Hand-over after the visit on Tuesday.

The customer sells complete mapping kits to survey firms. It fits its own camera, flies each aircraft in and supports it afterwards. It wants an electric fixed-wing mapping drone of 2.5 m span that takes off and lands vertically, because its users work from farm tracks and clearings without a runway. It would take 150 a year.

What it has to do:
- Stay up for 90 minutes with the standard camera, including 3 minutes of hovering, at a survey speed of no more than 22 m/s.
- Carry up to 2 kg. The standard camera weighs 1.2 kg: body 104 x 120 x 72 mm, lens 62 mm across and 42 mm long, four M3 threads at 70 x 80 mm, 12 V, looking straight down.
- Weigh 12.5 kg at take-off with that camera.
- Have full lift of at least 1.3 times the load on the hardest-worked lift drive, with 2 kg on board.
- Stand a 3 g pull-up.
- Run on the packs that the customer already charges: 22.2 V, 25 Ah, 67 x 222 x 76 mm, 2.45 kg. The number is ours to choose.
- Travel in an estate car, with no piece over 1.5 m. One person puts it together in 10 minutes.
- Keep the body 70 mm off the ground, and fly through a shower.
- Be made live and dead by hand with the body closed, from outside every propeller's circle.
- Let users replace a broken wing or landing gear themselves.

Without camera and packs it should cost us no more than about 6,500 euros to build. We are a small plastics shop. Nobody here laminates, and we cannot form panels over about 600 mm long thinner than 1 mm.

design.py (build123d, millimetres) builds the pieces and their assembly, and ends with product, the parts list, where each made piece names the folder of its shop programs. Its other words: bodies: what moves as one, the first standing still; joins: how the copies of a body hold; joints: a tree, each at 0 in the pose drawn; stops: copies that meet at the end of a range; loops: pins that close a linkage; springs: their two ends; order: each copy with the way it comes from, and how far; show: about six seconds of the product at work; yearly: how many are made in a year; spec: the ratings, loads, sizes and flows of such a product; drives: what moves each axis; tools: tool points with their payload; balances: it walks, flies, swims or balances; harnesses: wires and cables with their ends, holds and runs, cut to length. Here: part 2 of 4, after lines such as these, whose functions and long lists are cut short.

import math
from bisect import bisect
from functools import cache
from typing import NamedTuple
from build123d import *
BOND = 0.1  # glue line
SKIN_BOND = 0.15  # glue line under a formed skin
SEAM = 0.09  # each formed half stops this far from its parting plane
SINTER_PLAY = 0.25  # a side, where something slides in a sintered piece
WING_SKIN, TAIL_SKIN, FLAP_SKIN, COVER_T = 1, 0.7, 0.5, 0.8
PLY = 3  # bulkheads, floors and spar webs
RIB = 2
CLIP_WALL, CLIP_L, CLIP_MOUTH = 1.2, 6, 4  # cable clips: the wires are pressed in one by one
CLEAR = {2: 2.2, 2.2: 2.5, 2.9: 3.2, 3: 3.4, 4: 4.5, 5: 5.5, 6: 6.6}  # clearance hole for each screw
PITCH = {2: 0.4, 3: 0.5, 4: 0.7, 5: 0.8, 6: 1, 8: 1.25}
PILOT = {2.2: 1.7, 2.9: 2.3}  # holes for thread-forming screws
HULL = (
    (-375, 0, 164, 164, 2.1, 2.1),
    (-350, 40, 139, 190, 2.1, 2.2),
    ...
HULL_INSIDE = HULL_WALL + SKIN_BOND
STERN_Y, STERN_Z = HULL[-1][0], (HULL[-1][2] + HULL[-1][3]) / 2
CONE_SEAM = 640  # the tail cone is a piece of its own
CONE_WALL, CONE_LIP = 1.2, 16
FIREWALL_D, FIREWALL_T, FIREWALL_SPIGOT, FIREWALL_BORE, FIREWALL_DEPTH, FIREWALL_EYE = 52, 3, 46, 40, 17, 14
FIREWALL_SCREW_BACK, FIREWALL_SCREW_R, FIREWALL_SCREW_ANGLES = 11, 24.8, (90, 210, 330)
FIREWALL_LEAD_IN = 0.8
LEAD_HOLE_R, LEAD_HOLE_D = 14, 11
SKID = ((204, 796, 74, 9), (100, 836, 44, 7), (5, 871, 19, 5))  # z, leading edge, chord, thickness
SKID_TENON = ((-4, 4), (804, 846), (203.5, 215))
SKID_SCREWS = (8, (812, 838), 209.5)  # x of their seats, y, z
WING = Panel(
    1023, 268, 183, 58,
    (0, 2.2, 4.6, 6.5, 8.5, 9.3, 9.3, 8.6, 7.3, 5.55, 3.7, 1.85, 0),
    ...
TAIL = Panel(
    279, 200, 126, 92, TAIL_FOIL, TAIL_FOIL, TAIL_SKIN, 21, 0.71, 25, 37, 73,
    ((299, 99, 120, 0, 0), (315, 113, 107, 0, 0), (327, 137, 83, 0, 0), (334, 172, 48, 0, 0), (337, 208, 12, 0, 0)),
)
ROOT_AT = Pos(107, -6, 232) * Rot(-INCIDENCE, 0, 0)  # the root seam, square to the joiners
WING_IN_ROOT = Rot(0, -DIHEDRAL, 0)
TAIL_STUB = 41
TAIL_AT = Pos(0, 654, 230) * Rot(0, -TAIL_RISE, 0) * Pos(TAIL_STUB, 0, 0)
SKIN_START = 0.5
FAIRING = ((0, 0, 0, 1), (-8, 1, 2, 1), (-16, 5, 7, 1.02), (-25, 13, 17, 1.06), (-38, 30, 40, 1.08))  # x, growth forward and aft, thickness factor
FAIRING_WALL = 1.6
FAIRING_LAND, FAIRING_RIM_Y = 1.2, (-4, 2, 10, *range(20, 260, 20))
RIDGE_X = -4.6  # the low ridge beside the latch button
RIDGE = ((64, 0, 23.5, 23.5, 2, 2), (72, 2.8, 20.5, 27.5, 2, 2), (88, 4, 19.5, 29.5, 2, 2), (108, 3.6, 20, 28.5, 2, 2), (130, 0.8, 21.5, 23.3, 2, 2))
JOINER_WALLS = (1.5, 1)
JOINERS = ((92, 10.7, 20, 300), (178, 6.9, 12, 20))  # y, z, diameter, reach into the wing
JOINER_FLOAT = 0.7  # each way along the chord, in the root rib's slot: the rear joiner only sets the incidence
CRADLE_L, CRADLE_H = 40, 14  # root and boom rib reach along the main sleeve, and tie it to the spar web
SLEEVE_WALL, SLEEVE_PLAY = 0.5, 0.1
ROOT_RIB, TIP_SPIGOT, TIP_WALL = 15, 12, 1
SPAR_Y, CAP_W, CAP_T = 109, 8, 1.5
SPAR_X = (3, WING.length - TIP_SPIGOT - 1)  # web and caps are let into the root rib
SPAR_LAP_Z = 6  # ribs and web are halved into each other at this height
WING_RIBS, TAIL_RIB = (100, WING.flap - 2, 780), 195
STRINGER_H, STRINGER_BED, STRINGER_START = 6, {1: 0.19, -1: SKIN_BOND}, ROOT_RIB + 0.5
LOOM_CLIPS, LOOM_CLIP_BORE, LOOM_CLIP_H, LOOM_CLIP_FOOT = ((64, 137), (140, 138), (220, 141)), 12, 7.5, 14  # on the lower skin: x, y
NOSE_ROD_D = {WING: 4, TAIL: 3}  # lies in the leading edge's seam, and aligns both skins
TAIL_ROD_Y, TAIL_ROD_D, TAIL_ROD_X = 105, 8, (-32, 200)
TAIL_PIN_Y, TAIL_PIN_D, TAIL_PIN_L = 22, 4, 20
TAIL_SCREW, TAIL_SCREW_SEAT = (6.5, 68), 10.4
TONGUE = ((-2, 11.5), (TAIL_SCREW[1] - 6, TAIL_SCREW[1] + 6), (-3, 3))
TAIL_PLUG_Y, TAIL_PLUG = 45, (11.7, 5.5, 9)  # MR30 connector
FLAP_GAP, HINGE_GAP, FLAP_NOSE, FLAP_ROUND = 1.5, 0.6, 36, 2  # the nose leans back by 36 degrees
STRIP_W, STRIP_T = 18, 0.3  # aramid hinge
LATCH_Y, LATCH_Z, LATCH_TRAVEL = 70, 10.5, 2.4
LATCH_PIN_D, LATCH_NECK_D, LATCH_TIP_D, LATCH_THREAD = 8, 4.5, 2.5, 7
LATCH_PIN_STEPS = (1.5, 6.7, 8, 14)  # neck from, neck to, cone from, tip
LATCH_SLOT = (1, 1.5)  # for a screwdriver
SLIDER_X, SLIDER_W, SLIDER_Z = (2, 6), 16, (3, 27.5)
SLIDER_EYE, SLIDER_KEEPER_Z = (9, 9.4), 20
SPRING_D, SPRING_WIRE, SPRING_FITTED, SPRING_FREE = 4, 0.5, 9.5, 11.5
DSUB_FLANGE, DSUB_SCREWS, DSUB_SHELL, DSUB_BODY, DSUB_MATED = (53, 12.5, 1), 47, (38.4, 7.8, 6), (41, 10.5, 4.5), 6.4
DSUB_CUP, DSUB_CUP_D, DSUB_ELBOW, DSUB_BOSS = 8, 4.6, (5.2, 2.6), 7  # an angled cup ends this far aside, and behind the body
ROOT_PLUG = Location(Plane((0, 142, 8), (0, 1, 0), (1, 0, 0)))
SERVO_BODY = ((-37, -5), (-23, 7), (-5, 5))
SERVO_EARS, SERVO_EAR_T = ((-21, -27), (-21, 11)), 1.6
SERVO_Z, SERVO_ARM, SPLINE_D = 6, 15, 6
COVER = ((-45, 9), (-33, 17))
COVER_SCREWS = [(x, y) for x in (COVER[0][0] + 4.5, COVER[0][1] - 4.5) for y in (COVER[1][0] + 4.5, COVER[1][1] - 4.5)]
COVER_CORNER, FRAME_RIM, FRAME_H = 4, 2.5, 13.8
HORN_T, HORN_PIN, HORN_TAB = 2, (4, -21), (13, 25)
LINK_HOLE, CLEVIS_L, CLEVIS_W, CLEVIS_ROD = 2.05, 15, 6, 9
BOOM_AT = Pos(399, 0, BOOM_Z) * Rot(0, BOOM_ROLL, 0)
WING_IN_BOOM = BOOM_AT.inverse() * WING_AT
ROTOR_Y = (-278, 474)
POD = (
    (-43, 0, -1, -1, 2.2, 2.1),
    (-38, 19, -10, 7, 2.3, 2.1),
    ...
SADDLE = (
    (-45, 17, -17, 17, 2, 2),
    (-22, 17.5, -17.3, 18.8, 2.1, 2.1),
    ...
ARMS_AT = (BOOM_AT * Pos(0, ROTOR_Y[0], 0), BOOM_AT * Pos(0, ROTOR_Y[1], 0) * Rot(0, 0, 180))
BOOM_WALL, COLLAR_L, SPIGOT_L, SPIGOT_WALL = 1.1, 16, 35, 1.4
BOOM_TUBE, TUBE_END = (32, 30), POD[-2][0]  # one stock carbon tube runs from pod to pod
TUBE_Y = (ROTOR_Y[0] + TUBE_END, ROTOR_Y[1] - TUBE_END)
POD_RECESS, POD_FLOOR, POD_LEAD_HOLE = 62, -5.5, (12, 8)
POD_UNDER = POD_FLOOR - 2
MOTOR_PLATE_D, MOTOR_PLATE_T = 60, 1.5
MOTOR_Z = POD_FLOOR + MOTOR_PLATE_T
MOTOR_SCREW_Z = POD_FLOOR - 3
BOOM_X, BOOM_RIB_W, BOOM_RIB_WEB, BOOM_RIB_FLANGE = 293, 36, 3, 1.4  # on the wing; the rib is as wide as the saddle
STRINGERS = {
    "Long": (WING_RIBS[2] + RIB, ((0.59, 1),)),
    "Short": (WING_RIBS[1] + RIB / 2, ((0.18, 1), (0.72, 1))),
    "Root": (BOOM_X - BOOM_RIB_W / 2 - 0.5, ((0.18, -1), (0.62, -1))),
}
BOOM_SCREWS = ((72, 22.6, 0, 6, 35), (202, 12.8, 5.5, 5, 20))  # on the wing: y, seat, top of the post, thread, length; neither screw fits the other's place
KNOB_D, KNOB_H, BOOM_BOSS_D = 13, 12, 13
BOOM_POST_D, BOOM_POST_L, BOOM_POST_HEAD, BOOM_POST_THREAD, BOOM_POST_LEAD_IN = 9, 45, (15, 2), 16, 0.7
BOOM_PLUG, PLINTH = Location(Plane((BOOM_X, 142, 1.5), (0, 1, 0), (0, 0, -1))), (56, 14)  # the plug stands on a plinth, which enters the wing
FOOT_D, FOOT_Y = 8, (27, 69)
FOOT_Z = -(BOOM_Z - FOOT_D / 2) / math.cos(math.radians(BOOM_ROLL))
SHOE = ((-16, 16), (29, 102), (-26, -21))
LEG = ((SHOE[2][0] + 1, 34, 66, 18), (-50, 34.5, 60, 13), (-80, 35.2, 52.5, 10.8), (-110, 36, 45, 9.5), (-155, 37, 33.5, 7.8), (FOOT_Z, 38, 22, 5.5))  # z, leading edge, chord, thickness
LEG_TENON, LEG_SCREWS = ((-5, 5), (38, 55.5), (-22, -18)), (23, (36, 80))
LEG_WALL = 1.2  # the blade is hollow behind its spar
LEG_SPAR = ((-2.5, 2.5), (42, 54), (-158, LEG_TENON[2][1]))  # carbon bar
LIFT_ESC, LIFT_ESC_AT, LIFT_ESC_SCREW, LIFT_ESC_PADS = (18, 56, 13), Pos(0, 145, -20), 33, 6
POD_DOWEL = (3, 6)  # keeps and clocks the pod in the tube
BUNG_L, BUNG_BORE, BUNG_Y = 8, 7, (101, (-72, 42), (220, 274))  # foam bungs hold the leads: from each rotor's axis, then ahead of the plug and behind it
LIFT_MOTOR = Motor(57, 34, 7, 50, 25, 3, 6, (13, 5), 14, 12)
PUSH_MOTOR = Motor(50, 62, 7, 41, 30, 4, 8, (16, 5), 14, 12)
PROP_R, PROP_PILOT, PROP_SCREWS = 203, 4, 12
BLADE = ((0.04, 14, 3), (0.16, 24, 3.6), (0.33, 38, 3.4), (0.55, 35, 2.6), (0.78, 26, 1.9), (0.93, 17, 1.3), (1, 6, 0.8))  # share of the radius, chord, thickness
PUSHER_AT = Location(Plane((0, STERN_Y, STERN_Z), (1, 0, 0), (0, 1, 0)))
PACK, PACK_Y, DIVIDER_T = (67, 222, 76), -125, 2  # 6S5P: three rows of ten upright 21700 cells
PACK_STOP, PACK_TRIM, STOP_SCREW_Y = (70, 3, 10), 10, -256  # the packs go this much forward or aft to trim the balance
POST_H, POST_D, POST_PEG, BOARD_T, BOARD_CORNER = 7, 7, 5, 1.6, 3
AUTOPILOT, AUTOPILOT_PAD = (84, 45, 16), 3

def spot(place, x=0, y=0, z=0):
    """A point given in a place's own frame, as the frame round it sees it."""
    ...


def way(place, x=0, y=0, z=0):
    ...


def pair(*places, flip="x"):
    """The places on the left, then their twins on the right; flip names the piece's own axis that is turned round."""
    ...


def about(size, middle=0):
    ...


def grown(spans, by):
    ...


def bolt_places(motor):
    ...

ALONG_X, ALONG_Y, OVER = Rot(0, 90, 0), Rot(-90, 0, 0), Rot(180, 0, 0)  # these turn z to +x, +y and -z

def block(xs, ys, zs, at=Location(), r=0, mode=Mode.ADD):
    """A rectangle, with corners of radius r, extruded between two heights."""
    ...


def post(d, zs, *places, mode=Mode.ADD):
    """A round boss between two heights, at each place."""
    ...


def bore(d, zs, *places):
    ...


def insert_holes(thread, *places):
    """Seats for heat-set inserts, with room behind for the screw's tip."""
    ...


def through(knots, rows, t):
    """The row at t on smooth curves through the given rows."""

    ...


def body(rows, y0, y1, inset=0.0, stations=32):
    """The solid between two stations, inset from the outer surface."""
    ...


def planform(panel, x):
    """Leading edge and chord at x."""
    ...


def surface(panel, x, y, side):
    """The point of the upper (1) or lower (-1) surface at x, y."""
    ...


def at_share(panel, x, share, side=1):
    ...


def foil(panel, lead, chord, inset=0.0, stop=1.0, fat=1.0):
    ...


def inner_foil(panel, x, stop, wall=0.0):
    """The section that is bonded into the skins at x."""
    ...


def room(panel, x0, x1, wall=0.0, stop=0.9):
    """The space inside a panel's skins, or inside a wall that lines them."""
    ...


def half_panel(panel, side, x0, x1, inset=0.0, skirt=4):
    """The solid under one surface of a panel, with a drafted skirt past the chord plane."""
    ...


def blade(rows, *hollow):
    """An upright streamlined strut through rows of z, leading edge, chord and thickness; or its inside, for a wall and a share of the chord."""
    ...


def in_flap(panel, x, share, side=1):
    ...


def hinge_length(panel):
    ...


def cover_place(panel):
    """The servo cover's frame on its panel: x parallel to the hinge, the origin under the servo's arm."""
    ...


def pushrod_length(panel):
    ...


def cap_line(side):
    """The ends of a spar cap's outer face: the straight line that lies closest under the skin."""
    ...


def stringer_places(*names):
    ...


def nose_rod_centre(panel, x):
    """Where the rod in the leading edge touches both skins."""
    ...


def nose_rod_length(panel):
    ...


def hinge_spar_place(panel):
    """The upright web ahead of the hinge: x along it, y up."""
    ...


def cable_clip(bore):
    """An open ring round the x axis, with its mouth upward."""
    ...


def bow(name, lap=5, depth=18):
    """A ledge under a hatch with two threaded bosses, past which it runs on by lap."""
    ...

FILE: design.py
def make_front_belly_bow():
    return bow("belly front")


def make_rear_belly_bow():
    return bow("belly rear")


def make_board_post():
    with BuildPart() as stand:
        post(POST_D, (-POST_H, 0))
        post(POST_PEG, (-POST_H - PLY, 0))
        chamfer(stand.edges().sort_by(Axis.Z)[0], 0.4)
        bore(PILOT[2.9], (-POST_H - PLY, 0))
    return stand.part


def make_autopilot_pad():
    with BuildPart() as pad:
        block(about(AUTOPILOT[0] - 6), about(AUTOPILOT[1] - 6), (-AUTOPILOT_PAD, 0), r=3)
    return pad.part


def make_battery_stop():
    """Holds the packs at both ends; the hole by which it is screwed down sets the balance."""
    (width, thick, height), half, middle = PACK_STOP, PACK[1] / 2 + 0.5, STOP_SCREW_Y - PACK_Y
    with BuildPart() as stop:
        block(about(DIVIDER_T), (-half, half), (0, height))
        for ys in ((-half - thick, -half), (half, half + thick)):
            block(about(width), ys, (0, height), r=1)
        block(about(16), (middle - PACK_TRIM - 6, -half), (0, thick), r=2)
        bore(CLEAR[4], (0, thick), *(Pos(0, middle + k * PACK_TRIM, 0) for k in (-1, 0, 1)))
    return stop.part


def make_battery_divider():
    """Keeps the two packs apart; drawn flat."""
    with BuildPart() as divider:
        block(about(PACK[1] - 10), (PACK_STOP[2], PACK[2] - 2), about(DIVIDER_T), r=3)
    return divider.part


def firewall_screws():
    """In the pusher's frame, z pointing out."""
    return [Rot(0, 0, -angle) * Pos(FIREWALL_SCREW_R, 0, -FIREWALL_SCREW_BACK) * ALONG_X for angle in FIREWALL_SCREW_ANGLES]


def skid_screws():
    """From the left, through the tail cone into the tail support's tenon."""
    x, ys, z = SKID_SCREWS
    return [Pos(x, y, z) * ALONG_X for y in ys]


def make_tail_cone():
    end = STERN_Y - FIREWALL_T
    rods, pins = (pair(TAIL_AT * Pos(0, y, 0) * ALONG_X) for y in (TAIL_ROD_Y, TAIL_PIN_Y))
    plugs = pair(TAIL_AT * tail_plug_place())
    plug = (about(TAIL_PLUG[0]), about(TAIL_PLUG[1]))
    with BuildPart() as stub:
        extrude(Face(TAIL_AT * foil(TAIL, *planform(TAIL, 0))), amount=22, dir=way(TAIL_AT, x=-1))
        block(*TONGUE, at=TAIL_AT, r=2)
        mirror(about=Plane.YZ)
    with BuildPart() as stub_room:
        extrude(Face(TAIL_AT * Pos(-2, 0, 0) * foil(TAIL, *planform(TAIL, 0), CONE_WALL, 0.82)), amount=21, dir=way(TAIL_AT, x=-1))
        block((-6, 0), TONGUE[1], about(30), at=TAIL_AT, mode=Mode.SUBTRACT)
        mirror(about=Plane.YZ)
    with BuildPart() as cone:
        add([body(HULL, CONE_SEAM, end), body(HULL, CONE_SEAM - CONE_LIP, CONE_SEAM + 1, HULL_INSIDE), *stub.solids()])
        block(*grown(SKID_TENON[:2], 2.5), (SKID[0][0], SKID_TENON[2][1]), r=4)
        post(9, (-5, 0), *skid_screws())
        with BuildPart(mode=Mode.SUBTRACT):
            add([body(HULL, CONE_SEAM + 3, STERN_Y - FIREWALL_DEPTH - 2, CONE_WALL), body(HULL, CONE_SEAM - CONE_LIP - 1, CONE_SEAM + 4, HULL_INSIDE + CONE_WALL)])
            add(stub_room.solids())
            bore(TAIL_ROD_D + 4.5, (-TAIL_STUB + 5, 0), *rods)
            block((-9, 9), about(8, rods[0].position.Y), (226, 270), mode=Mode.SUBTRACT)  # web between the rod sockets
            bore(TAIL_PIN_D + 5, (-TAIL_PIN_L / 2 - 3, 0), *pins)
            for place in plugs:
                block(*grown(plug, 2), (-TAIL_PLUG[2] - 1.5, 0), at=place, mode=Mode.SUBTRACT)
            block(*grown(SKID_TENON, 2), r=3, mode=Mode.SUBTRACT)
            bore(10, (-3, 15), *skid_screws())
        with BuildPart(mode=Mode.SUBTRACT):
            post(FIREWALL_SPIGOT + 0.3, (-FIREWALL_DEPTH - 4, 0), PUSHER_AT)
            post(CLEAR[3], (-4, 1), *(PUSHER_AT * p for p in firewall_screws()))
            post(6.5, (0, 3), *(PUSHER_AT * p for p in firewall_screws()))
            post(TAIL_ROD_D + 0.3, (TAIL_ROD_X[0] - 1, 1), *rods)
            post(TAIL_PIN_D + 0.3, (-TAIL_PIN_L / 2 - 1, 1), *pins)
            for places, d in ((rods, TAIL_ROD_D), (pins, TAIL_PIN_D)):
                with Locations(*places):
                    Cone(d / 2 - 0.3, d / 2 + 1.7, 2)  # lead-in
            for place in plugs:
                block(*grown(plug, BOND), (-TAIL_PLUG[2], 1), at=place)
                block(*grown(plug, -0.6), (-20, 0), at=place)
            block((SKID_TENON[0][0] - 2 * SINTER_PLAY, SKID_TENON[0][1]), *grown(SKID_TENON[1:], SINTER_PLAY))  # the screws draw the tenon to the left wall
            post(CLEAR[2.9], (-5, 1), *skid_screws())
            post(7, (0, 15), *skid_screws())
        insert_holes(3, *pair(TAIL_AT * Pos(*TAIL_SCREW, TONGUE[2][1])))
    return cone.part


def make_tail_support():
    z, lead, chord, _ = SKID[-1]
    with BuildPart() as support:
        add(blade(SKID))
        block(*SKID_TENON, r=1)
        bore(PILOT[2.9], (-10.5, 0), *skid_screws())
        with BuildPart() as foot:
            block(about(7), (lead - 2, lead + chord + 2), (0, z + 3))
            fillet(foot.edges(), 2.5)
    return support.part


def make_firewall():
    with BuildPart() as cup:
        post(FIREWALL_D, (-FIREWALL_T, 0))
        post(FIREWALL_SPIGOT, (-FIREWALL_DEPTH, 0))
        chamfer(cup.edges().sort_by(Axis.Z)[0], FIREWALL_LEAD_IN)
        bore(FIREWALL_BORE, (-FIREWALL_DEPTH, -FIREWALL_T))
        bore(FIREWALL_EYE, (-FIREWALL_T, 0))
        bore(LEAD_HOLE_D, (-FIREWALL_T, 0), Pos(LEAD_HOLE_R, 0, 0))
        bore(CLEAR[PUSH_MOTOR.bolt], (-FIREWALL_T, 0), *bolt_places(PUSH_MOTOR))
        bore(3, (-6, 0), *firewall_screws())
    return cup.part


# ================================================================ wing root and latch


def joiner_place(index):
    y, z, *_ = JOINERS[index]
    return Pos(0, y, z) * ALONG_X


def sleeve_d(index):
    return JOINERS[index][2] + 2 * SLEEVE_WALL


LATCH_PIN_PLACE = Pos(0, LATCH_Y, LATCH_Z) * ALONG_X
SOCKET_SIDE, PLUG_SIDE = Pos(0, 0, -DSUB_MATED / 2), Pos(0, 0, DSUB_MATED / 2) * OVER  # the flanges' faces of a mated pair


def dsub_screws(place):
    return [place * Pos(x, 0, 0) for x in about(DSUB_SCREWS)]


def dsub_seat(place):
    """The recess, window and screw holes for a D-sub connector."""
    with BuildPart() as seat:
        block(about(DSUB_FLANGE[0] + 0.8), about(DSUB_FLANGE[1] + 0.8), (-DSUB_FLANGE[2], 8), at=place, r=1)
        block(about(DSUB_BODY[0] + 0.6), about(DSUB_BODY[1] + 0.6), (-12, 0), at=place, r=1)
        post(PILOT[2.9], (-DSUB_BOSS - 1, 0), *dsub_screws(place))
    return seat.part


def tail_plug_place():
    return Location(Plane((0, TAIL_PLUG_Y, 0), (0, 1, 0), (1, 0, 0)))


@cache
def make_left_root_fairing():
    depth = FAIRING[-1][0]
    flare = lambda *hollow: Solid.make_loft([Pos(x, 0, 0) * foil(WING, -ahead, WING.root_chord + ahead + aft, *hollow, fat=fat) for x, ahead, aft, fat in FAIRING])
    with BuildPart() as fairing:
        add(flare())
        add(Pos(RIDGE_X, 0, 0) * body(RIDGE, RIDGE[0][0] + 0.1, RIDGE[-1][0], stations=12))
        with BuildPart(mode=Mode.SUBTRACT):
            add(flare(FAIRING_WALL, 0.92))
            block((-60, -FAIRING_WALL), (10, 300), about(100), mode=Mode.INTERSECT)
            with BuildPart(mode=Mode.SUBTRACT):
                for k in (0, 1):
                    post(sleeve_d(k) + 6, (-60, 0), joiner_place(k))
                    block((-60, 0), about(PLY, JOINERS[k][0]), about(100))
                post(11, (-10, 0), LATCH_PIN_PLACE)
                block(about(DSUB_FLANGE[0] + 3), about(DSUB_FLANGE[1] + 3), (-DSUB_MATED / 2 - DSUB_BOSS, 0), at=ROOT_PLUG)
        with BuildPart(mode=Mode.SUBTRACT):
            for k in (0, 1):
                post(sleeve_d(k) + 2 * BOND, (depth - 1, 1), joiner_place(k))
            add(dsub_seat(ROOT_PLUG * SOCKET_SIDE))
        insert_holes(4, LATCH_PIN_PLACE)
        add(ROOT_AT.inverse() * body(HULL, -80, 340, -BOND), mode=Mode.SUBTRACT)
        # The upper rim is cut back to a land instead of a knife edge; the glue fillet fills it
        points = [edge @ (k / 150) for edge in fairing.edges() if edge.length > 30 for k in range(151)]
        rim = [min((p for p in points if abs(p.Y - y) < 1.5), key=lambda p: p.X) for y in FAIRING_RIM_Y]
        with BuildSketch():
            with BuildLine():
                land = Spline(*((p.X + FAIRING_LAND, p.Y) for p in rim))
                Polyline(land @ 1, (2 * depth, rim[-1].Y), (2 * depth, rim[0].Y), land @ 0)
            make_face()
        extrude(amount=40, both=True, mode=Mode.SUBTRACT)
    return fairing.part


def make_right_root_fairing():
    return mirror(make_left_root_fairing(), Plane.YZ)


def sleeve_cradle(xs):
    """Fills the gap between the main sleeve and the spar web; its spans in the root's frame."""
    y, z, *_ = JOINERS[0]
    return xs, (y + sleeve_d(0) / 2 - 2, SPAR_Y - PLY / 2 - BOND), about(CRADLE_H, z)


@cache
def make_left_root_rib():
    """Closes the wing's root, takes the spar's end and the rear joiner, and houses the latch and the plug."""
    slot = grown([SLIDER_X, about(SLIDER_W, LATCH_Y)], SINTER_PLAY)
    rear_y, rear_z, rear_d, reach = JOINERS[1]
    with BuildSketch(Plane.YZ) as socket:
        with Locations((rear_y, rear_z)):
            SlotCenterToCenter(2 * JOINER_FLOAT, rear_d + SINTER_PLAY)
    with BuildPart() as spar_end:
        extrude(Plane.YZ.offset(SPAR_X[0] - 0.3) * spar_notches(ROOT_RIB / 2), amount=ROOT_RIB)
        block((SPAR_X[0] - 0.3, 20), about(PLY + 2 * BOND, SPAR_Y), (-20, 30))
    with BuildPart() as rib:
        add(WING_IN_ROOT * room(WING, -2, ROOT_RIB, stop=0.96))
        split(bisect_by=Plane.YZ.offset(BOND))
        with BuildPart(mode=Mode.SUBTRACT):
            add(WING_IN_ROOT * room(WING, 2, ROOT_RIB + 1, 1.2, 0.9))
            block((0, 20), (slot[1][0] - 2, SPAR_Y + CAP_W), (-20, 30), mode=Mode.SUBTRACT)
            block((0, 20), about(rear_d + 6, rear_y), (-20, 30), mode=Mode.SUBTRACT)
            block(about(DSUB_FLANGE[0] + 4), about(DSUB_FLANGE[1] + 3), (0, DSUB_MATED / 2 + DSUB_BOSS), at=ROOT_PLUG, mode=Mode.SUBTRACT)
        block(*sleeve_cradle((ROOT_RIB - 1, ROOT_RIB + CRADLE_L)))
        post(rear_d + 5, (ROOT_RIB - 1, reach + 2), joiner_place(1))
        with BuildPart(mode=Mode.SUBTRACT):
            post(sleeve_d(0) + 2 * BOND, (-1, ROOT_RIB + CRADLE_L), joiner_place(0))
            extrude(socket.sketch, amount=reach + 0.3)
            extrude(Pos(1, 0, 0) * socket.sketch, amount=-1, taper=-30)  # lead-in
            add(WING_IN_ROOT * spar_end.part)
            add(dsub_seat(ROOT_PLUG * PLUG_SIDE))
            post(LATCH_PIN_D + 4 * SINTER_PLAY, (-1, 20), LATCH_PIN_PLACE)
            block(*slot, (SLIDER_Z[0] - LATCH_TRAVEL, 30))
            post(SPRING_D + 0.6, (SLIDER_Z[0] - SPRING_FITTED, SLIDER_Z[0]), Pos(sum(SLIDER_X) / 2, LATCH_Y, 0))
            post(2 + BOND, (-1, 10.5), Pos(0, LATCH_Y, SLIDER_KEEPER_Z) * ALONG_X)
    return rib.part


def make_right_root_rib():
    return mirror(make_left_root_rib(), Plane.YZ)


def slider_outline():
    """The latch slider's face: the pin's neck rests in the bottom of the eye, the keeper pin in the bottom of the slot."""
    with BuildSketch() as outline:
        with Locations((0, sum(SLIDER_Z) / 2)):
            RectangleRounded(SLIDER_W, SLIDER_Z[1] - SLIDER_Z[0], 1.5)
        with Locations((0, LATCH_Z - LATCH_NECK_D / 2 - 0.1 + SLIDER_EYE[1] / 2)):
            SlotOverall(SLIDER_EYE[1], SLIDER_EYE[0], rotation=90, mode=Mode.SUBTRACT)
        with Locations((0, SLIDER_KEEPER_Z - 1 + (LATCH_TRAVEL + 2.4) / 2)):
            SlotOverall(LATCH_TRAVEL + 2.4, 2.4, rotation=90, mode=Mode.SUBTRACT)
    return outline.sketch


def make_latch_slider():
    with BuildPart() as slider:
        extrude(slider_outline(), amount=SLIDER_X[1] - SLIDER_X[0])
    return slider.part


def make_latch_pin():
    neck_from, neck_to, cone_from, tip = LATCH_PIN_STEPS
    full, neck = LATCH_PIN_D / 2, LATCH_NECK_D / 2
    with BuildPart() as pin:
        with BuildSketch(Plane.XZ):
            stud = [(0, -LATCH_THREAD), (1.5, -LATCH_THREAD), (2, 0.5 - LATCH_THREAD), (2, -1.5), (1.5, -1.5), (1.5, 0)]  # M4, with its relief
            head = [(full, 0), (full, neck_from), (neck, neck_from), (neck, neck_to), (full, neck_to), (full, cone_from), (LATCH_TIP_D / 2, tip), (0, tip)]
            Polygon(*stud, *head, align=None)
        revolve(axis=Axis.Z)
        block(about(LATCH_PIN_D), about(LATCH_SLOT[0]), (tip - LATCH_SLOT[1], tip), mode=Mode.SUBTRACT)
    return pin.part


def tube(outside, inside, length, lead_in=0.0):
    with BuildPart() as pipe:
        post(outside, (0, length))
        if lead_in:
            chamfer(pipe.edges().filter_by(GeomType.CIRCLE), lead_in)
        if inside:
            bore(inside, (0, length))
    return pipe.part


def make_latch_spring():
    return tube(SPRING_D, SPRING_D - 2 * SPRING_WIRE, SPRING_FITTED)


def joiner_length(index):
    return 2 * (ROOT_AT.position.X + JOINERS[index][3] - 0.2)


def make_main_joiner():
    return tube(JOINERS[0][2], JOINERS[0][2] - 2 * JOINER_WALLS[0], joiner_length(0), 0.8)


def make_rear_joiner():
    return tube(JOINERS[1][2], JOINERS[1][2] - 2 * JOINER_WALLS[1], joiner_length(1), 0.5)


def sleeve(index, length):
    with BuildPart() as pipe:
        add(tube(sleeve_d(index), JOINERS[index][2] + SLEEVE_PLAY, length))
        chamfer(pipe.edges().filter_by(GeomType.CIRCLE).group_by(SortBy.RADIUS)[0], 0.3)
    return pipe.part


def make_main_centre_sleeve():
    return sleeve(0, 2 * ROOT_AT.position.X)


def make_rear_centre_sleeve():
    return sleeve(1, 2 * ROOT_AT.position.X)


def make_main_wing_sleeve():
    return sleeve(0, JOINERS[0][3] + PLY)


def make_main_sleeve_stop():
    """Plugs the sleeve's outer end, so that the joiner stays centred."""
    return tube(JOINERS[0][2] - BOND, 0, PLY)


# ================================================================ skins, spars, ribs and tips


def flap_bay(panel):
    """What is cut from both skins for the control surface."""
    edge = [(x, at_share(panel, x, panel.hinge).Y - HINGE_GAP) for x in (panel.flap, panel.length + 12)]
    with BuildSketch() as bay:
        Polygon(*edge, (edge[1][0], panel.root_chord + 35), (edge[0][0], panel.root_chord + 35), align=None)
        fillet(bay.vertices().sort_by_distance((*edge[0], 0))[0], 2.2)
    return bay.sketch


def skin_holes(panel, side):
    with BuildSketch() as holes:
        if side < 0:
            cover = cover_place(panel)
            centre, along = spot(cover, sum(COVER[0]) / 2, sum(COVER[1]) / 2), way(cover, x=1)
            with Locations((centre.X, centre.Y)):
                RectangleRounded(*(high - low for low, high in grown(COVER, 0.4)), COVER_CORNER + 0.4, rotation=math.degrees(math.atan2(along.Y, along.X)))
        if panel is WING:
            with Locations(*((BOOM_X, y) for y, *_ in BOOM_SCREWS)):
                Circle(BOOM_BOSS_D / 2 + 0.25)
            if side > 0:
                with Locations((0, LATCH_Y)):
                    RectangleRounded(2 * SLIDER_X[1] + 2, SLIDER_W + 3, 2.2)
            else:
                with Locations((BOOM_X, BOOM_PLUG.position.Y)):
                    RectangleRounded(PLINTH[1] + 1.5, PLINTH[0] + 1.5, 2.5)
        elif side > 0:
            with Locations(TAIL_SCREW):
                Circle(3.7)
    return holes.sketch


@cache
def skin(panel, side):
    with BuildPart() as shell:
        add(half_panel(panel, side, SKIN_START, panel.length - SEAM))
        add(half_panel(panel, side, -1, panel.length + 1, panel.skin, 5), mode=Mode.SUBTRACT)
        split(bisect_by=Plane.XY.offset(side * SEAM), keep=Keep.TOP if side > 0 else Keep.BOTTOM)
        with BuildSketch():
            add([flap_bay(panel), skin_holes(panel, side)])
        extrude(amount=40, both=True, mode=Mode.SUBTRACT)
    return shell.part


def make_left_wing_upper_skin():
    return skin(WING, 1)


def make_left_wing_lower_skin():
    return skin(WING, -1)


def make_right_wing_upper_skin():
    return mirror(skin(WING, 1), Plane.YZ)


def make_right_wing_lower_skin():
    return mirror(skin(WING, -1), Plane.YZ)


def make_left_tail_upper_skin():
    return skin(TAIL, 1)


def make_left_tail_lower_skin():
    return skin(TAIL, -1)


def make_right_tail_upper_skin():
    return mirror(skin(TAIL, 1), Plane.YZ)


def make_right_tail_lower_skin():
    return mirror(skin(TAIL, -1), Plane.YZ)


@cache
def tip(panel):
    given = ((panel.length, *planform(panel, panel.length), 0, 0), *panel.tip)
    rows = [through(range(len(given)), given, k / 2) for k in range(2 * len(given) - 1)]
    sections = [(Pos(x, 0, rise) * Rot(0, -roll, 0), lead, chord) for x, lead, chord, rise, roll in rows]
    with BuildPart() as shell:
        add([Solid.make_loft([place * foil(panel, lead, chord) for place, lead, chord in sections]), room(panel, panel.length - TIP_SPIGOT, panel.length + 1, stop=panel.hinge - 0.04)])
        with BuildPart(mode=Mode.SUBTRACT):
            add(Solid.make_loft([place * foil(panel, lead + 2, chord - 2, TIP_WALL, 1 - 11 / chord) for place, lead, chord in sections if chord > 70]))
            split(bisect_by=Plane.YZ.offset(panel.length + 1.5))
            add(room(panel, panel.length - TIP_SPIGOT - 1, panel.length + 2.5, TIP_WALL, panel.hinge - 0.055))
    return shell.part


def make_left_wing_tip():
    return tip(WING)


def make_right_wing_tip():
    return mirror(tip(WING), Plane.YZ)


def make_tail_tip():
    return tip(TAIL)


def make_spar_cap():
    with BuildPart() as strip:
        Box(SPAR_X[1] - SPAR_X[0] - 0.5, CAP_W, CAP_T)
    return strip.part


def make_spar_web():
    """Drawn flat: x along the span, y up."""
    upper, lower = ([(p.X, p.Z - side * (CAP_T + BOND / 2)) for p in cap_line(side)] for side in (1, -1))
    with BuildPart() as web:
        with BuildSketch():
            Polygon(*lower, *upper[::-1], align=None)
            for x, width in [*((x, RIB) for x in WING_RIBS), (BOOM_X, BOOM_RIB_WEB)]:
                with Locations((x, SPAR_LAP_Z)):
                    Rectangle(width + 2 * BOND, 30, align=(Align.CENTER, Align.MIN), mode=Mode.SUBTRACT)
        extrude(amount=PLY / 2, both=True)
    return web.part


def spar_notches(x):
    """A rib's cut-outs for the web and both caps, as y and z."""
    share = (x - SPAR_X[0]) / (SPAR_X[1] - SPAR_X[0])
    with BuildSketch() as notches:
        with Locations((SPAR_Y, SPAR_LAP_Z + BOND)):
            Rectangle(PLY + 2 * BOND, 30, align=(Align.CENTER, Align.MAX))
        for side in (1, -1):
            start, end = cap_line(side)
            with Locations((SPAR_Y, start.Z + (end.Z - start.Z) * share + side * (3 - CAP_T - SKIN_BOND))):
                Rectangle(CAP_W + 0.4, 6)
    return notches.sketch


def stringer_length(name):
    return math.floor(STRINGERS[name][0] - STRINGER_START)


def stringer(name):
    """Keeps the thin skin from wrinkling between the ribs; drawn flat."""
    with BuildPart() as strip:
        block((0, stringer_length(name)), (0, STRINGER_H), about(RIB))
    return strip.part


def make_long_stringer():
    return stringer("Long")


def make_short_stringer():
    return stringer("Short")


def make_root_stringer():
    return stringer("Root")


def loom_clips():
    """The middle of each clip on the wing's lower skin."""
    places = []
    for x, y in LOOM_CLIPS:
        foot, outboard, aft = (surface(WING, x + dx, y + dy, -1) for dx, dy in ((0, 0), (1, 0), (0, 1)))
        places.append(Location(Plane(foot, outboard - foot, (outboard - foot).cross(aft - foot))) * Pos(0, 0, WING_SKIN + SKIN_BOND + LOOM_CLIP_H))
    return places


def make_loom_clip():
    with BuildPart() as holder:
        add(cable_clip(LOOM_CLIP_BORE))
        block(about(LOOM_CLIP_FOOT), about(LOOM_CLIP_FOOT), (-LOOM_CLIP_H, CLIP_WALL - LOOM_CLIP_H))
    return holder.part


def make_wing_nose_rod():
    return tube(NOSE_ROD_D[WING], NOSE_ROD_D[WING] - 1, nose_rod_length(WING))


def make_tail_nose_rod():
    return tube(NOSE_ROD_D[TAIL], NOSE_ROD_D[TAIL] - 1, nose_rod_length(TAIL))


def rib_notches(panel, x):
    """A rib's cut-outs for the nose rod, the spar and the stringers that pass it, as y and z."""
    with BuildSketch() as notches:
        with Locations((nose_rod_centre(panel, x).Y + NOSE_ROD_D[panel] / 2 + 0.6, 0)):
            Rectangle(20, 30, align=(Align.MAX, Align.CENTER))
        if panel is WING:
            add(spar_notches(x))
            for place in stringer_places(*(name for name, (end, _) in STRINGERS.items() if end > x)):
                inward = way(place, y=1)
                with Locations(tuple(spot(place, (x - STRINGER_START) / way(place, x=1).X))[1:]):
                    Rectangle(2 * (STRINGER_H + BOND), RIB + 0.5, rotation=math.degrees(math.atan2(inward.Z, inward.Y)))
    return notches.sketch


def plywood_rib(panel, x, stop, windows, holes=()):
    """Windows are from, to and height; holes are y, z and diameter."""
    with BuildPart() as rib:
        extrude(Face(inner_foil(panel, x + RIB / 2, stop)), amount=RIB / 2, both=True)
        with BuildSketch(Plane.YZ):
            for y0, y1, height in windows:
                with Locations(((y0 + y1) / 2, sum(surface(panel, x, (y0 + y1) / 2, side).Z for side in (1, -1)) / 2)):
                    SlotOverall(y1 - y0, height)
            for y, z, d in holes:
                with Locations((y, z)):
                    Circle(d / 2 + BOND)
            add(rib_notches(panel, x))
        extrude(amount=RIB, both=True, mode=Mode.SUBTRACT)
    return rib.part


def make_inner_wing_rib():
    x = WING_RIBS[0]
    sleeve_hole = (*tuple(spot(WING_IN_ROOT.inverse() * joiner_place(0), z=x))[1:], sleeve_d(0))
    return plywood_rib(WING, x, 0.93, [(24, 46, 12), (57, 76, 15), (119, 153, 16)], [sleeve_hole])


def make_middle_wing_rib():
    return plywood_rib(WING, WING_RIBS[1], 0.95, [(76, 101, 14), (120, 156, 13)])


def make_outer_wing_rib():
    return plywood_rib(WING, WING_RIBS[2], WING.hinge - 0.015, [(64, 98, 12), (120, 157, 11)])


def make_tail_rib():
    return plywood_rib(TAIL, TAIL_RIB, TAIL.hinge - 0.023, [(118, 148, 5)], [(TAIL_ROD_Y, 0, TAIL_ROD_D)])


def hinge_spar(panel):
    place = hinge_spar_place(panel)
    ends = (3, hinge_length(panel) - 1)
    edge = lambda side: [(s, surface(panel, *tuple(spot(place, s, 0, -RIB / 2))[:2], side).Z - side * (panel.skin + SKIN_BOND)) for s in ends]
    with BuildPart() as web:
        with BuildSketch():
            Polygon(*edge(-1), *edge(1)[::-1], align=None)
        extrude(amount=RIB / 2, both=True)
    return web.part


def make_wing_hinge_spar():
    return hinge_spar(WING)


def make_tail_hinge_spar():
    return hinge_spar(TAIL)

@cache
def make_left_boom_rib():
    """The hard point for the boom and the main sleeve's end: an I-section, with cross walls at the screws and cheeks on the spar."""
    xs, socket = about(BOOM_RIB_W, BOOM_X), BOOM_PLUG * SOCKET_SIDE
    flanks = [(xs[0] - 1, BOOM_X - BOOM_RIB_WEB / 2), (BOOM_X + BOOM_RIB_WEB / 2, xs[1] + 1)]
    screws, sleeve_at = [Pos(BOOM_X, y, 0) for y, *_ in BOOM_SCREWS], WING_IN_ROOT.inverse() * joiner_place(0)
    plinth = [about(size) for size in PLINTH]
    with BuildPart() as rib:
        add(room(WING, *xs, stop=0.84))
        with BuildPart(mode=Mode.SUBTRACT):
            add([room(WING, *flank, BOOM_RIB_FLANGE, 0.83) for flank in flanks])
            with BuildPart(mode=Mode.SUBTRACT):
                post(BOOM_BOSS_D + 1, about(60), *screws)
                for place in screws:
                    block(about(50), about(BOOM_RIB_WEB), about(60), at=place)
                post(sleeve_d(0) + 3, about(50, BOOM_X), sleeve_at)
                block(about(50, BOOM_X), (SPAR_Y - 9, SPAR_Y + 5.5), about(60))
                block(*grown(plinth, 2), (-4, 20), at=socket, r=3)
                block(about(BOOM_RIB_WEB, BOOM_X + 9.5), about(PLINTH[0] + 4, BOOM_PLUG.position.Y), about(60))  # the web steps aside here
                post(8, (-20, 0), *dsub_screws(socket))
        block(*sleeve_cradle((xs[0] - CRADLE_L, xs[0] + 1)), at=WING_IN_ROOT.inverse())
        for (y, seat, *_), place in zip(BOOM_SCREWS, screws):
            post(BOOM_BOSS_D, (surface(WING, BOOM_X, y, -1).Z + 0.4, seat), place)  # these locate both skins
        with BuildPart(mode=Mode.SUBTRACT):
            extrude(Plane.YZ.offset(BOOM_X) * rib_notches(WING, BOOM_X), amount=BOOM_RIB_W / 2 + 1, both=True)
            for place in stringer_places("Long", "Short"):
                block((0, xs[1]), (-3, STRINGER_H + 0.2), about(RIB + 0.3), at=place)
            for flank in flanks:
                block(flank, about(PLY + 2 * BOND, SPAR_Y), about(60))
                block(flank, (0, BOOM_SCREWS[0][0] - 11), about(60))  # the nose is only a web
            block((xs[0] - 1, BOOM_X + 8), about(37, BOOM_PLUG.position.Y), (8, 30))  # open to the iron until the upper skin goes on
            with BuildSketch(Plane.YZ.offset(BOOM_X)):
                with Locations((42, 3.5), (181, 4.5)):
                    RectangleRounded(15, 10, 4)
            extrude(amount=BOOM_RIB_WEB, both=True)
        with BuildPart(mode=Mode.SUBTRACT):
            post(sleeve_d(0) + 2 * BOND, (xs[0] - CRADLE_L - 1, xs[1] + 1), sleeve_at)
            add(dsub_seat(socket))
            block(*grown(plinth, 2 * SINTER_PLAY), (0, 20), at=socket, r=2)
            for (_, _, top, d, _), place, play in zip(BOOM_SCREWS, screws, (0.1, 1)):  # the front post locates the boom, the rear one aims it
                post(CLEAR[d], (top, 30), place)
                with BuildSketch(Plane(place).offset(top + 0.5)):
                    SlotCenterToCenter(play, BOOM_POST_D + SINTER_PLAY, rotation=90)
                extrude(amount=-20)
    return rib.part


def make_right_boom_rib():
    return mirror(make_left_boom_rib(), Plane.YZ)


@cache
def make_left_tail_root_rib():
    plug = (about(TAIL_PLUG[0]), about(TAIL_PLUG[1]))
    with BuildPart() as rib:
        add(room(TAIL, BOND, ROOT_RIB, stop=0.94))
        post(7, (5, TAIL_SCREW_SEAT), Pos(*TAIL_SCREW, 0))
        with BuildPart(mode=Mode.SUBTRACT):
            add(room(TAIL, 1.6, ROOT_RIB + 1, 1.2, 0.86))
            for y, width in ((0, 24), (TAIL_PIN_Y, TAIL_PIN_D + 3), (TAIL_PLUG_Y, TAIL_PLUG[0] + 2.4), (TAIL_SCREW[1], 15.4), (TAIL_ROD_Y, TAIL_ROD_D + 3)):
                block((0, 20), about(width, y), about(30), mode=Mode.SUBTRACT)
        with BuildPart(mode=Mode.SUBTRACT):
            block(*grown(TONGUE[:2], 2 * SINTER_PLAY), (TONGUE[2][0] - 2 * SINTER_PLAY, TONGUE[2][1] + SKIN_BOND))
            post(CLEAR[3], (-5, 15), Pos(*TAIL_SCREW, 0))
            post(TAIL_ROD_D + 2 * BOND, (-1, 20), Pos(0, TAIL_ROD_Y, 0) * ALONG_X)
            post(TAIL_PIN_D + BOND, (-1, TAIL_PIN_L / 2), Pos(0, TAIL_PIN_Y, 0) * ALONG_X)
            block(*grown(plug, BOND), (-1, TAIL_PLUG[2]), at=tail_plug_place())
            block(*grown(plug, -0.6), (0, 20), at=tail_plug_place())
    return rib.part


def make_right_tail_root_rib():
    return mirror(make_left_tail_root_rib(), Plane.YZ)


def make_tail_rod():
    return tube(TAIL_ROD_D, TAIL_ROD_D - 2, TAIL_ROD_X[1] - TAIL_ROD_X[0], 0.4)


# ================================================================ control surfaces and their linkages


def flap_ends(panel):
    return panel.flap + FLAP_GAP, panel.length - FLAP_GAP


def flap_wedge(panel, inset=0.0):
    """The control surface's lower shell as a solid, carried on above its rim."""
    inner, outer = flap_ends(panel)
    front, rear, far = in_flap(panel, inner, panel.hinge, -1), in_flap(panel, inner, 1, -1), in_flap(panel, outer, 1, -1)
    up, draft, nose = Vector(0, 0, 1), Vector(0, 0, 0.15), math.radians(FLAP_NOSE)
    span = (rear - front).cross(up).normalized()
    walls = [  # a point of each wall, and the way into the solid
        (front, (far - rear).cross(rear - front)),
        (Vector(0, HINGE_GAP + 0.2, -FLAP_SKIN), Vector(0, math.cos(nose), math.sin(nose))),
        (rear, (far - rear).cross(up).normalized() + draft),
        (in_flap(panel, inner, 1), span + draft),
        (in_flap(panel, outer, 1), draft - span),
    ]
    with BuildPart() as wedge:
        block((-30, panel.length), (-30, 120), (-30, 6 + inset))
        for point, inward in walls:
            split(bisect_by=Plane(point, z_dir=inward).offset(inset))
        fillet([e for e in wedge.edges() if e.center().Z < 5.9], FLAP_ROUND - inset)
    return wedge.part


def horn_slot(panel):
    with BuildSketch() as slot:
        with Locations((panel.horn, sum(HORN_TAB) / 2)):
            SlotCenterToCenter(HORN_TAB[1] - HORN_TAB[0], HORN_T + 2 * BOND, rotation=90)
    return slot.sketch


@cache
def flap_shell(panel):
    with BuildPart() as shell:
        add(flap_wedge(panel))
        add(flap_wedge(panel, FLAP_SKIN), mode=Mode.SUBTRACT)
        split(bisect_by=Plane.XY.offset(-FLAP_SKIN - SEAM), keep=Keep.BOTTOM)
        extrude(horn_slot(panel), amount=-20, mode=Mode.SUBTRACT)
    return shell.part


def flap_skin(panel):
    inner, outer = flap_ends(panel)
    with BuildPart() as plate:
        with BuildSketch():
            Polygon(*(tuple(in_flap(panel, x, share))[:2] for x, share in ((inner, panel.hinge), (outer, panel.hinge), (outer, 1), (inner, 1))), align=None)
            Rectangle(3 * panel.length, 2 * HINGE_GAP, mode=Mode.SUBTRACT)
        extrude(amount=FLAP_SKIN / 2, both=True)
    return plate.part


def hinge_strip(panel):
    with BuildPart() as strip:
        block(about(round(hinge_length(panel)) - 8), about(STRIP_W), (0, STRIP_T), r=1)
    return strip.part


def make_left_aileron_shell():
    return flap_shell(WING)


def make_right_aileron_shell():
    return mirror(flap_shell(WING), Plane.YZ)


def make_left_ruddervator_shell():
    return flap_shell(TAIL)


def make_right_ruddervator_shell():
    return mirror(flap_shell(TAIL), Plane.YZ)


def make_aileron_skin():
    return flap_skin(WING)


def make_ruddervator_skin():
    return flap_skin(TAIL)


def make_aileron_hinge():
    return hinge_strip(WING)


def make_ruddervator_hinge():
    return hinge_strip(TAIL)


def make_control_horn():
    """Drawn flat: x aft from the hinge, y up."""
    (front, rear), (y, z) = HORN_TAB, HORN_PIN
    with BuildPart() as horn:
        with BuildSketch():
            Polygon((front, -FLAP_SKIN - BOND / 2), (front, -13), (y - 1, z + 3.5), (y + 2, z - 3), (rear, -13), (rear, -FLAP_SKIN - BOND / 2), align=None)
            with Locations(HORN_PIN):
                Circle(4)
                Circle(LINK_HOLE / 2, mode=Mode.SUBTRACT)
        extrude(amount=HORN_T / 2, both=True)
    return horn.part


@cache
def servo_frame(panel):
    """Bonded round the window in the lower skin; drawn in the cover's frame."""
    x = cover_place(panel).position.X
    (back, _), (front, rear), _ = SERVO_BODY
    with BuildPart() as frame:
        block(*grown(COVER, FRAME_RIM), (-3, FRAME_H if panel is WING else 30), r=COVER_CORNER)  # in a tail it reaches the upper skin
        add(cover_place(panel).inverse() * room(panel, x - 60, x + 30), mode=Mode.INTERSECT)
        block(*COVER, (COVER_T, 5), r=COVER_CORNER)
        with BuildPart(mode=Mode.SUBTRACT):
            block(*grown(COVER, 0.3), (-5, COVER_T), r=COVER_CORNER)
            block((back - 7, 8), (front - 0.5, rear + 1.5), (0, 31), r=1)
            block(about(9, SERVO_EARS[0][0]), (SERVO_EARS[0][1] - 4, SERVO_EARS[1][1] + 4), (0, SERVO_Z + SERVO_EAR_T / 2))
            block((back - 15, back), about(12, (front + rear) / 2), (3, 31))  # way for the lead and its plug
            for xs in ((-36, -27), (-15, 0)):
                block(xs, (COVER[1][0] - FRAME_RIM - 1, COVER[1][1] + 1), (3, 31))
            post(PILOT[2.2], (0, 8), *(Pos(*p, 0) for p in COVER_SCREWS))
            post(PILOT[2.2], (0, 12.8), *(Pos(*p, 0) for p in SERVO_EARS))
    return frame.part


def make_left_wing_servo_frame():
    return servo_frame(WING)


def make_right_wing_servo_frame():
    return mirror(servo_frame(WING), Plane.YZ)


def make_left_tail_servo_frame():
    return servo_frame(TAIL)


def make_right_tail_servo_frame():
    return mirror(servo_frame(TAIL), Plane.YZ)


def make_servo_cover():
    with BuildPart() as cover:
        with BuildSketch():
            with Locations((sum(COVER[0]) / 2, sum(COVER[1]) / 2)):
                RectangleRounded(*(high - low for low, high in COVER), COVER_CORNER)
            RectangleRounded(HORN_T + 1.2, 20, 1, mode=Mode.SUBTRACT)
            with Locations(*COVER_SCREWS):
                Circle(CLEAR[2.2] / 2, mode=Mode.SUBTRACT)
        extrude(amount=COVER_T / 2, both=True)
    return cover.part


def make_servo_case():
    with BuildPart() as case:
        block(*SERVO_BODY)
        fillet(case.edges().filter_by(Axis.X), 1.5)
        block(about(8, SERVO_EARS[0][0]), (SERVO_EARS[0][1] - 3, SERVO_EARS[1][1] + 3), about(SERVO_EAR_T), r=2)
        bore(CLEAR[2.2], (-2, 2), *(Pos(*p, 0) for p in SERVO_EARS))
        bore(SPLINE_D + 0.1, (-12, 0), ALONG_X)
    return case.part


def make_servo_output():
    """The splined shaft with its arm and screw."""
    with BuildPart() as output:
        with BuildSketch(Plane.YZ):
            Polygon((-3.5, 0), (-2.5, -SERVO_ARM), (2.5, -SERVO_ARM), (3.5, 0), align=None)
            with Locations((0, -SERVO_ARM)):
                Circle(2.6)
                Circle(LINK_HOLE / 2, mode=Mode.SUBTRACT)
        extrude(amount=HORN_T / 2, both=True)
        post(SPLINE_D, (-11.9, 0), ALONG_X)
        post(8.5, (-4.8, HORN_T / 2), ALONG_X)
        post(4.5, (0, 2.5), ALONG_X)
    return output.part


def make_clevis():
    with BuildPart() as fork:
        block((-2.5, CLEVIS_L), about(5), about(CLEVIS_W), r=1.4)
        block((-3, 6.5), about(6), about(HORN_T + 0.3), mode=Mode.SUBTRACT)
        bore(2, (-CLEVIS_W, 0))
        bore(LINK_HOLE, (0, CLEVIS_W))
        bore(2, (6, CLEVIS_L), ALONG_X)
    return fork.part


def make_aileron_pushrod():
    return threaded_rod(2, pushrod_length(WING))


def make_ruddervator_pushrod():
    return threaded_rod(2, pushrod_length(TAIL))


# ================================================================ booms


def boom_posts():
    """In the boom's frame, at the tops of the posts."""
    return [WING_IN_BOOM * Pos(BOOM_X, y, top) for y, _, top, *_ in BOOM_SCREWS]


def boom_post(d):
    """Pins the saddle to the tube, locates the boom in the wing, and draws it up by its head."""
    with BuildPart() as pillar:
        post(BOOM_POST_D, (-BOOM_POST_L, 0))
        chamfer(pillar.edges().sort_by(Axis.Z)[-1], BOOM_POST_LEAD_IN)
        post(BOOM_POST_HEAD[0], (-BOOM_POST_L - BOOM_POST_HEAD[1], -BOOM_POST_L))
        bore(d, (-BOOM_POST_THREAD, 0))
        bore(d - PITCH[d], (-BOOM_POST_THREAD - 4, 0))
    return pillar.part


def make_front_boom_post():
    return boom_post(BOOM_SCREWS[0][3])


def make_rear_boom_post():
    return boom_post(BOOM_SCREWS[1][3])


BOOM_PLUG_AT = WING_IN_BOOM * BOOM_PLUG * PLUG_SIDE
ESC_WINDOW = grown([about(LIFT_ESC[0]), about(LIFT_ESC[1])], 0.3)
POD_DOWEL_AT = Pos(0, TUBE_END + SPIGOT_L / 2, BOND - BOOM_TUBE[0] / 2)


@cache
def make_left_boom_tube():
    """Its maker cuts it to length, and slots and drills it in one setting."""
    with BuildPart() as pipe:
        post(BOOM_TUBE[0], TUBE_Y, ALONG_Y)
        chamfer(pipe.edges().filter_by(GeomType.CIRCLE), 0.3)
        with BuildPart(mode=Mode.SUBTRACT):
            post(BOOM_TUBE[1], TUBE_Y, ALONG_Y)
            post(BOOM_POST_D + BOND, (-BOOM_POST_L, 0), *boom_posts())
            block((-DSUB_SHELL[0] / 2, DSUB_FLANGE[0] / 2), about(DSUB_BODY[1]), (-20, 0), at=BOOM_PLUG_AT, r=4)  # for the plug's cups and its rear screw's tip
            for arm in (BOOM_AT.inverse() * place for place in ARMS_AT):
                block(*grown(ESC_WINDOW, 0.5), (0, 14), at=arm * LIFT_ESC_AT, r=3)
                post(CLEAR[2.2], (-12, 0), *(arm * place for place in lift_esc_screws()))
                post(POD_DOWEL[0] + BOND / 2, (-1, 5), arm * POD_DOWEL_AT)
    return pipe.part


def make_right_boom_tube():
    return mirror(make_left_boom_tube(), Plane.YZ)


def leg_screws(z):
    return [Pos(x, y, z) * OVER for x in about(LEG_SCREWS[0]) for y in LEG_SCREWS[1]]


@cache
def make_left_boom_saddle():
    """The boom's middle, which lies against the wing and carries the leg. Saddle and pods are bonded to one tube."""
    front, rear = SADDLE[0][0], SADDLE[-1][0]
    wing = lambda gap: WING_IN_BOOM * half_panel(WING, -1, BOOM_X - 40, BOOM_X + 40, -gap, 20)
    plinth, (head_d, head_t) = [about(size) for size in PLINTH], BOOM_POST_HEAD
    with BuildPart() as saddle:
        block(*SHOE[:2], (SHOE[2][1], -4), r=6)
        for ys in ((LEG_TENON[1][1] + 2, LEG_SCREWS[1][1] - 5), (LEG_SCREWS[1][1] + 5, SHOE[1][1] - 1.5)):
            block(about(29), ys, (SHOE[2][1], -4), r=4.5, mode=Mode.SUBTRACT)
        post(head_d + 3, (-BOOM_POST_L - 1, 10 - BOOM_POST_L), *boom_posts())
        add(body(SADDLE, front, rear, stations=48))
        add(wing(0.03), mode=Mode.SUBTRACT)
        block(*plinth, (-9, -DSUB_FLANGE[2]), at=BOOM_PLUG_AT, r=2)
        with BuildPart(mode=Mode.SUBTRACT):
            add(body(SADDLE, front + 2 * COLLAR_L, rear - 2 * COLLAR_L, BOOM_WALL, 48))
            add(wing(BOOM_WALL), mode=Mode.SUBTRACT)
            with BuildPart(mode=Mode.SUBTRACT):
                for place in boom_posts():
                    block(about(50), about(COLLAR_L, place.position.Y), about(80))
                block(about(50), SHOE[1], (-30, -5))
                block(*grown(plinth, 1), (-15, 5), at=BOOM_PLUG_AT)
        with BuildPart(mode=Mode.SUBTRACT):
            post(BOOM_TUBE[0] + 2 * BOND, (front - 1, rear + 1), ALONG_Y)
            post(BOOM_POST_D + 2 * BOND, (-BOOM_POST_L, 0), *boom_posts())
            post(head_d + 2 * SINTER_PLAY, (-BOOM_POST_L - 3 * head_t, -BOOM_POST_L), *boom_posts())
            block(*grown(LEG_TENON, SINTER_PLAY), r=2)
            add(dsub_seat(BOOM_PLUG_AT))
        insert_holes(4, *leg_screws(SHOE[2][1]))
    return saddle.part


def make_right_boom_saddle():
    return mirror(make_left_boom_saddle(), Plane.YZ)


def lift_esc_screws():
    return [LIFT_ESC_AT * Pos(0, y, -2) * OVER for y in about(2 * LIFT_ESC_SCREW)]


def make_motor_pod():
    """Its spigot is bonded and pinned in the tube; the origin is on the rotor's axis."""
    spigot, end = BOOM_TUBE[1] - 2 * BOND, TUBE_END + SPIGOT_L
    with BuildPart() as pod:
        post(spigot, (TUBE_END - 1, end), ALONG_Y)
        chamfer(pod.edges().sort_by(Axis.Y)[-1], 0.5)
        add(body(POD, POD[0][0] + 0.1, TUBE_END - BOND, stations=48))
        with BuildPart(mode=Mode.SUBTRACT):
            add(body(POD, POD[0][0] + 3.5, TUBE_END - 3, BOOM_WALL, 48))
            post(spigot - 2 * SPIGOT_WALL, (TUBE_END - 4, end), ALONG_Y)
            with BuildPart(mode=Mode.SUBTRACT):
                post(POD_RECESS + 2 * BOOM_WALL, (POD_UNDER, 30))
                post(8.4, (-30, POD_UNDER), *bolt_places(LIFT_MOTOR))
                post(POD_DOWEL[0] + 4, (0, POD_DOWEL[1]), POD_DOWEL_AT)
        with BuildPart(mode=Mode.SUBTRACT):
            post(POD_RECESS, (POD_FLOOR, 30))
            post(10, (-12, 0))
            post(2.5, (-30, -12))  # drains rain from the pod's lowest point
            post(6.2, (-30, MOTOR_SCREW_Z), *bolt_places(LIFT_MOTOR))
            post(CLEAR[3], (-12, 0), *bolt_places(LIFT_MOTOR))
            block(about(POD_LEAD_HOLE[0]), about(10, POD_RECESS / 2), (POD_FLOOR + 0.5, MOTOR_Z + POD_LEAD_HOLE[1]))
            post(POD_DOWEL[0] + BOND, (-1, POD_DOWEL[1]), POD_DOWEL_AT)
    return pod.part


def make_controller_frame():
    """The flat seat for a lift controller's heat sink, round the tube's window."""
    with BuildPart() as frame:
        block(about(LIFT_ESC[0] + 4), about(2 * LIFT_ESC_SCREW + 9), (0, 7), at=LIFT_ESC_AT, r=4)
        with BuildPart(mode=Mode.SUBTRACT):
            post(BOOM_TUBE[0] + 2 * BOND, (0, 300), ALONG_Y)
            block(*ESC_WINDOW, (-1, 12), at=LIFT_ESC_AT, r=1)
            post(PILOT[2.2], (-9, 0), *lift_esc_screws())
    return frame.part


def make_lead_bung():
    return tube(BOOM_TUBE[1] - BOND, BUNG_BORE, BUNG_L)


def bung_places():
    """In the boom's frame, from front to rear."""
    motor, front, rear = BUNG_Y
    return [Pos(0, y, 0) for y in (ROTOR_Y[0] + motor, *front, *rear, ROTOR_Y[1] - motor)]


def make_motor_plate():
    with BuildPart() as plate:
        with BuildSketch():
            Circle(MOTOR_PLATE_D / 2)
            Circle(5, mode=Mode.SUBTRACT)
            with Locations(*bolt_places(LIFT_MOTOR)):
                Circle(CLEAR[LIFT_MOTOR.bolt] / 2, mode=Mode.SUBTRACT)
            with PolarLocations(21.5, 8, 22.5):
                Circle(5.5, mode=Mode.SUBTRACT)
        extrude(amount=MOTOR_PLATE_T)
    return plate.part


def make_leg():
    with BuildPart() as leg:
        block(*LEG_TENON, r=2)
        chamfer(leg.edges().group_by(Axis.Z)[-1], 0.6)
        block(*SHOE, r=6)
        bore(CLEAR[4], (-7, 1), *leg_screws(SHOE[2][0]))
        add(blade(LEG))
        with BuildPart(mode=Mode.SUBTRACT):
            add(blade(LEG, LEG_WALL, 0.8))
            block(about(20), (LEG_TENON[1][1] + 0.5, SHOE[1][1]), (LEG[3][0] - 15, SHOE[2][0]), mode=Mode.INTERSECT)
            block(about(7), (LEG_TENON[1][1] + 2, LEG_SCREWS[1][1]), (SHOE[2][0] - 1, SHOE[2][1]), r=2)  # lets the powder out
            block(*grown(LEG_SPAR, BOND))
        with BuildPart() as foot:
            post(FOOT_D, FOOT_Y, Pos(0, 0, FOOT_Z) * ALONG_Y)
            fillet(foot.edges().filter_by(GeomType.CIRCLE), 3)
    return leg.part


def make_leg_spar():
    with BuildPart() as bar:
        block(*LEG_SPAR)
    return bar.part


# ================================================================ bought drives


def bearing_heights(motor):
    return 2, motor.height - 5 - motor.bearing[1]


def motor_base(motor):
    """The foot with its bearing tube."""
    outside, width = motor.bearing
    lower, upper = bearing_heights(motor)
    with BuildPart() as base:
        post(motor.d - 8, (0, motor.base))
        post(outside + 4, (0, upper + width))
        bore(outside - 2, (0, motor.height))
        bore(outside, (0, lower + width))
        bore(outside, (upper, motor.height))
        bore(motor.bolt, (0, motor.base), *bolt_places(motor))
    return base.part


def motor_stator(motor):
    with BuildPart() as stator:
        with BuildSketch(Plane.XY.offset(motor.base + 1)):
            Circle(motor.stator / 2)
            Circle(motor.bearing[0] / 2 + 2, mode=Mode.SUBTRACT)
            with PolarLocations(motor.stator / 2, motor.slots):
                Rectangle(motor.stator * 0.4, 1.6, mode=Mode.SUBTRACT)
        extrude(amount=motor.height - motor.base - 7)
    return stator.part


def motor_bell(motor):
    """The bell with its magnets and its shaft."""
    rim, roof = motor.base + 1.5, motor.height - 4
    with BuildPart() as bell:
        post(motor.d, (rim, motor.height - 1.5))
        chamfer(bell.edges().sort_by(Axis.Z)[-1], 1)
        bore(motor.d - 3, (rim, roof))
        with BuildSketch(Plane.XY.offset(rim + 1)):
            with PolarLocations(motor.stator / 2 + 0.4, motor.poles):
                Rectangle((motor.d - motor.stator) / 2 - 1.4, motor.stator * 0.17, align=(Align.MIN, Align.CENTER))
        extrude(amount=roof - rim - 3)
        with BuildSketch(Plane.XY.offset(roof)):
            with PolarLocations(motor.d * 0.35, 6, 30):
                RectangleRounded(motor.d * 0.13, motor.d * 0.22, 2.5)
        extrude(amount=4, mode=Mode.SUBTRACT)
        post(24, (roof, motor.height))
        post(motor.shaft + 2, (roof - 0.95, roof))
        post(motor.shaft - 0.04, (0.5, motor.height))
    return bell.part


def make_lift_motor_base():
    return motor_base(LIFT_MOTOR)


def make_lift_motor_stator():
    return motor_stator(LIFT_MOTOR)


def make_lift_motor_bearing():
    return tube(LIFT_MOTOR.bearing[0], LIFT_MOTOR.shaft, LIFT_MOTOR.bearing[1], 0.2)


def prop_screws():
    return [Pos(0, y, 0) for y in about(PROP_SCREWS)]


def make_lift_motor_bell():
    top = LIFT_MOTOR.height
    with BuildPart() as bell:
        add(motor_bell(LIFT_MOTOR))
        post(PROP_PILOT, (top, top + 5))
        chamfer(bell.edges().sort_by(Axis.Z)[-1], 0.4)
        bore(3, (top - 4, top), *prop_screws())
    return bell.part


def make_pusher_motor_base():
    return motor_base(PUSH_MOTOR)


def make_pusher_motor_stator():
    return motor_stator(PUSH_MOTOR)


def make_pusher_motor_bearing():
    return tube(PUSH_MOTOR.bearing[0], PUSH_MOTOR.shaft, PUSH_MOTOR.bearing[1], 0.2)


def make_pusher_motor_bell():
    with BuildPart() as bell:
        add(motor_bell(PUSH_MOTOR))
        post(8, (PUSH_MOTOR.height, PUSH_MOTOR.height + 29))  # M8 propeller adapter
        chamfer(bell.edges().sort_by(Axis.Z)[-1], 0.8)
    return bell.part


def propeller(pitch, hub, steepest):
    """Two blades along y, which lift toward +z when they turn anticlockwise."""
    sections = []
    for share, chord, thick in BLADE:
        angle = min(math.degrees(math.atan2(pitch, 2 * math.pi * share * PROP_R)), steepest * min(share / BLADE[1][0], 1))
        sections.append(Pos(0, share * PROP_R, hub[1] / 2) * Rot(0, angle, 0) * Rot(0, 0, -90) * foil(TAIL, -0.45 * chord, chord, fat=thick / (0.1 * chord + 0.4)))
    one = Solid.make_loft(sections)
    with BuildPart() as prop:
        add([one, one.rotate(Axis.Z, 180)])
        post(hub[0], (0, hub[1]))
    return prop.part
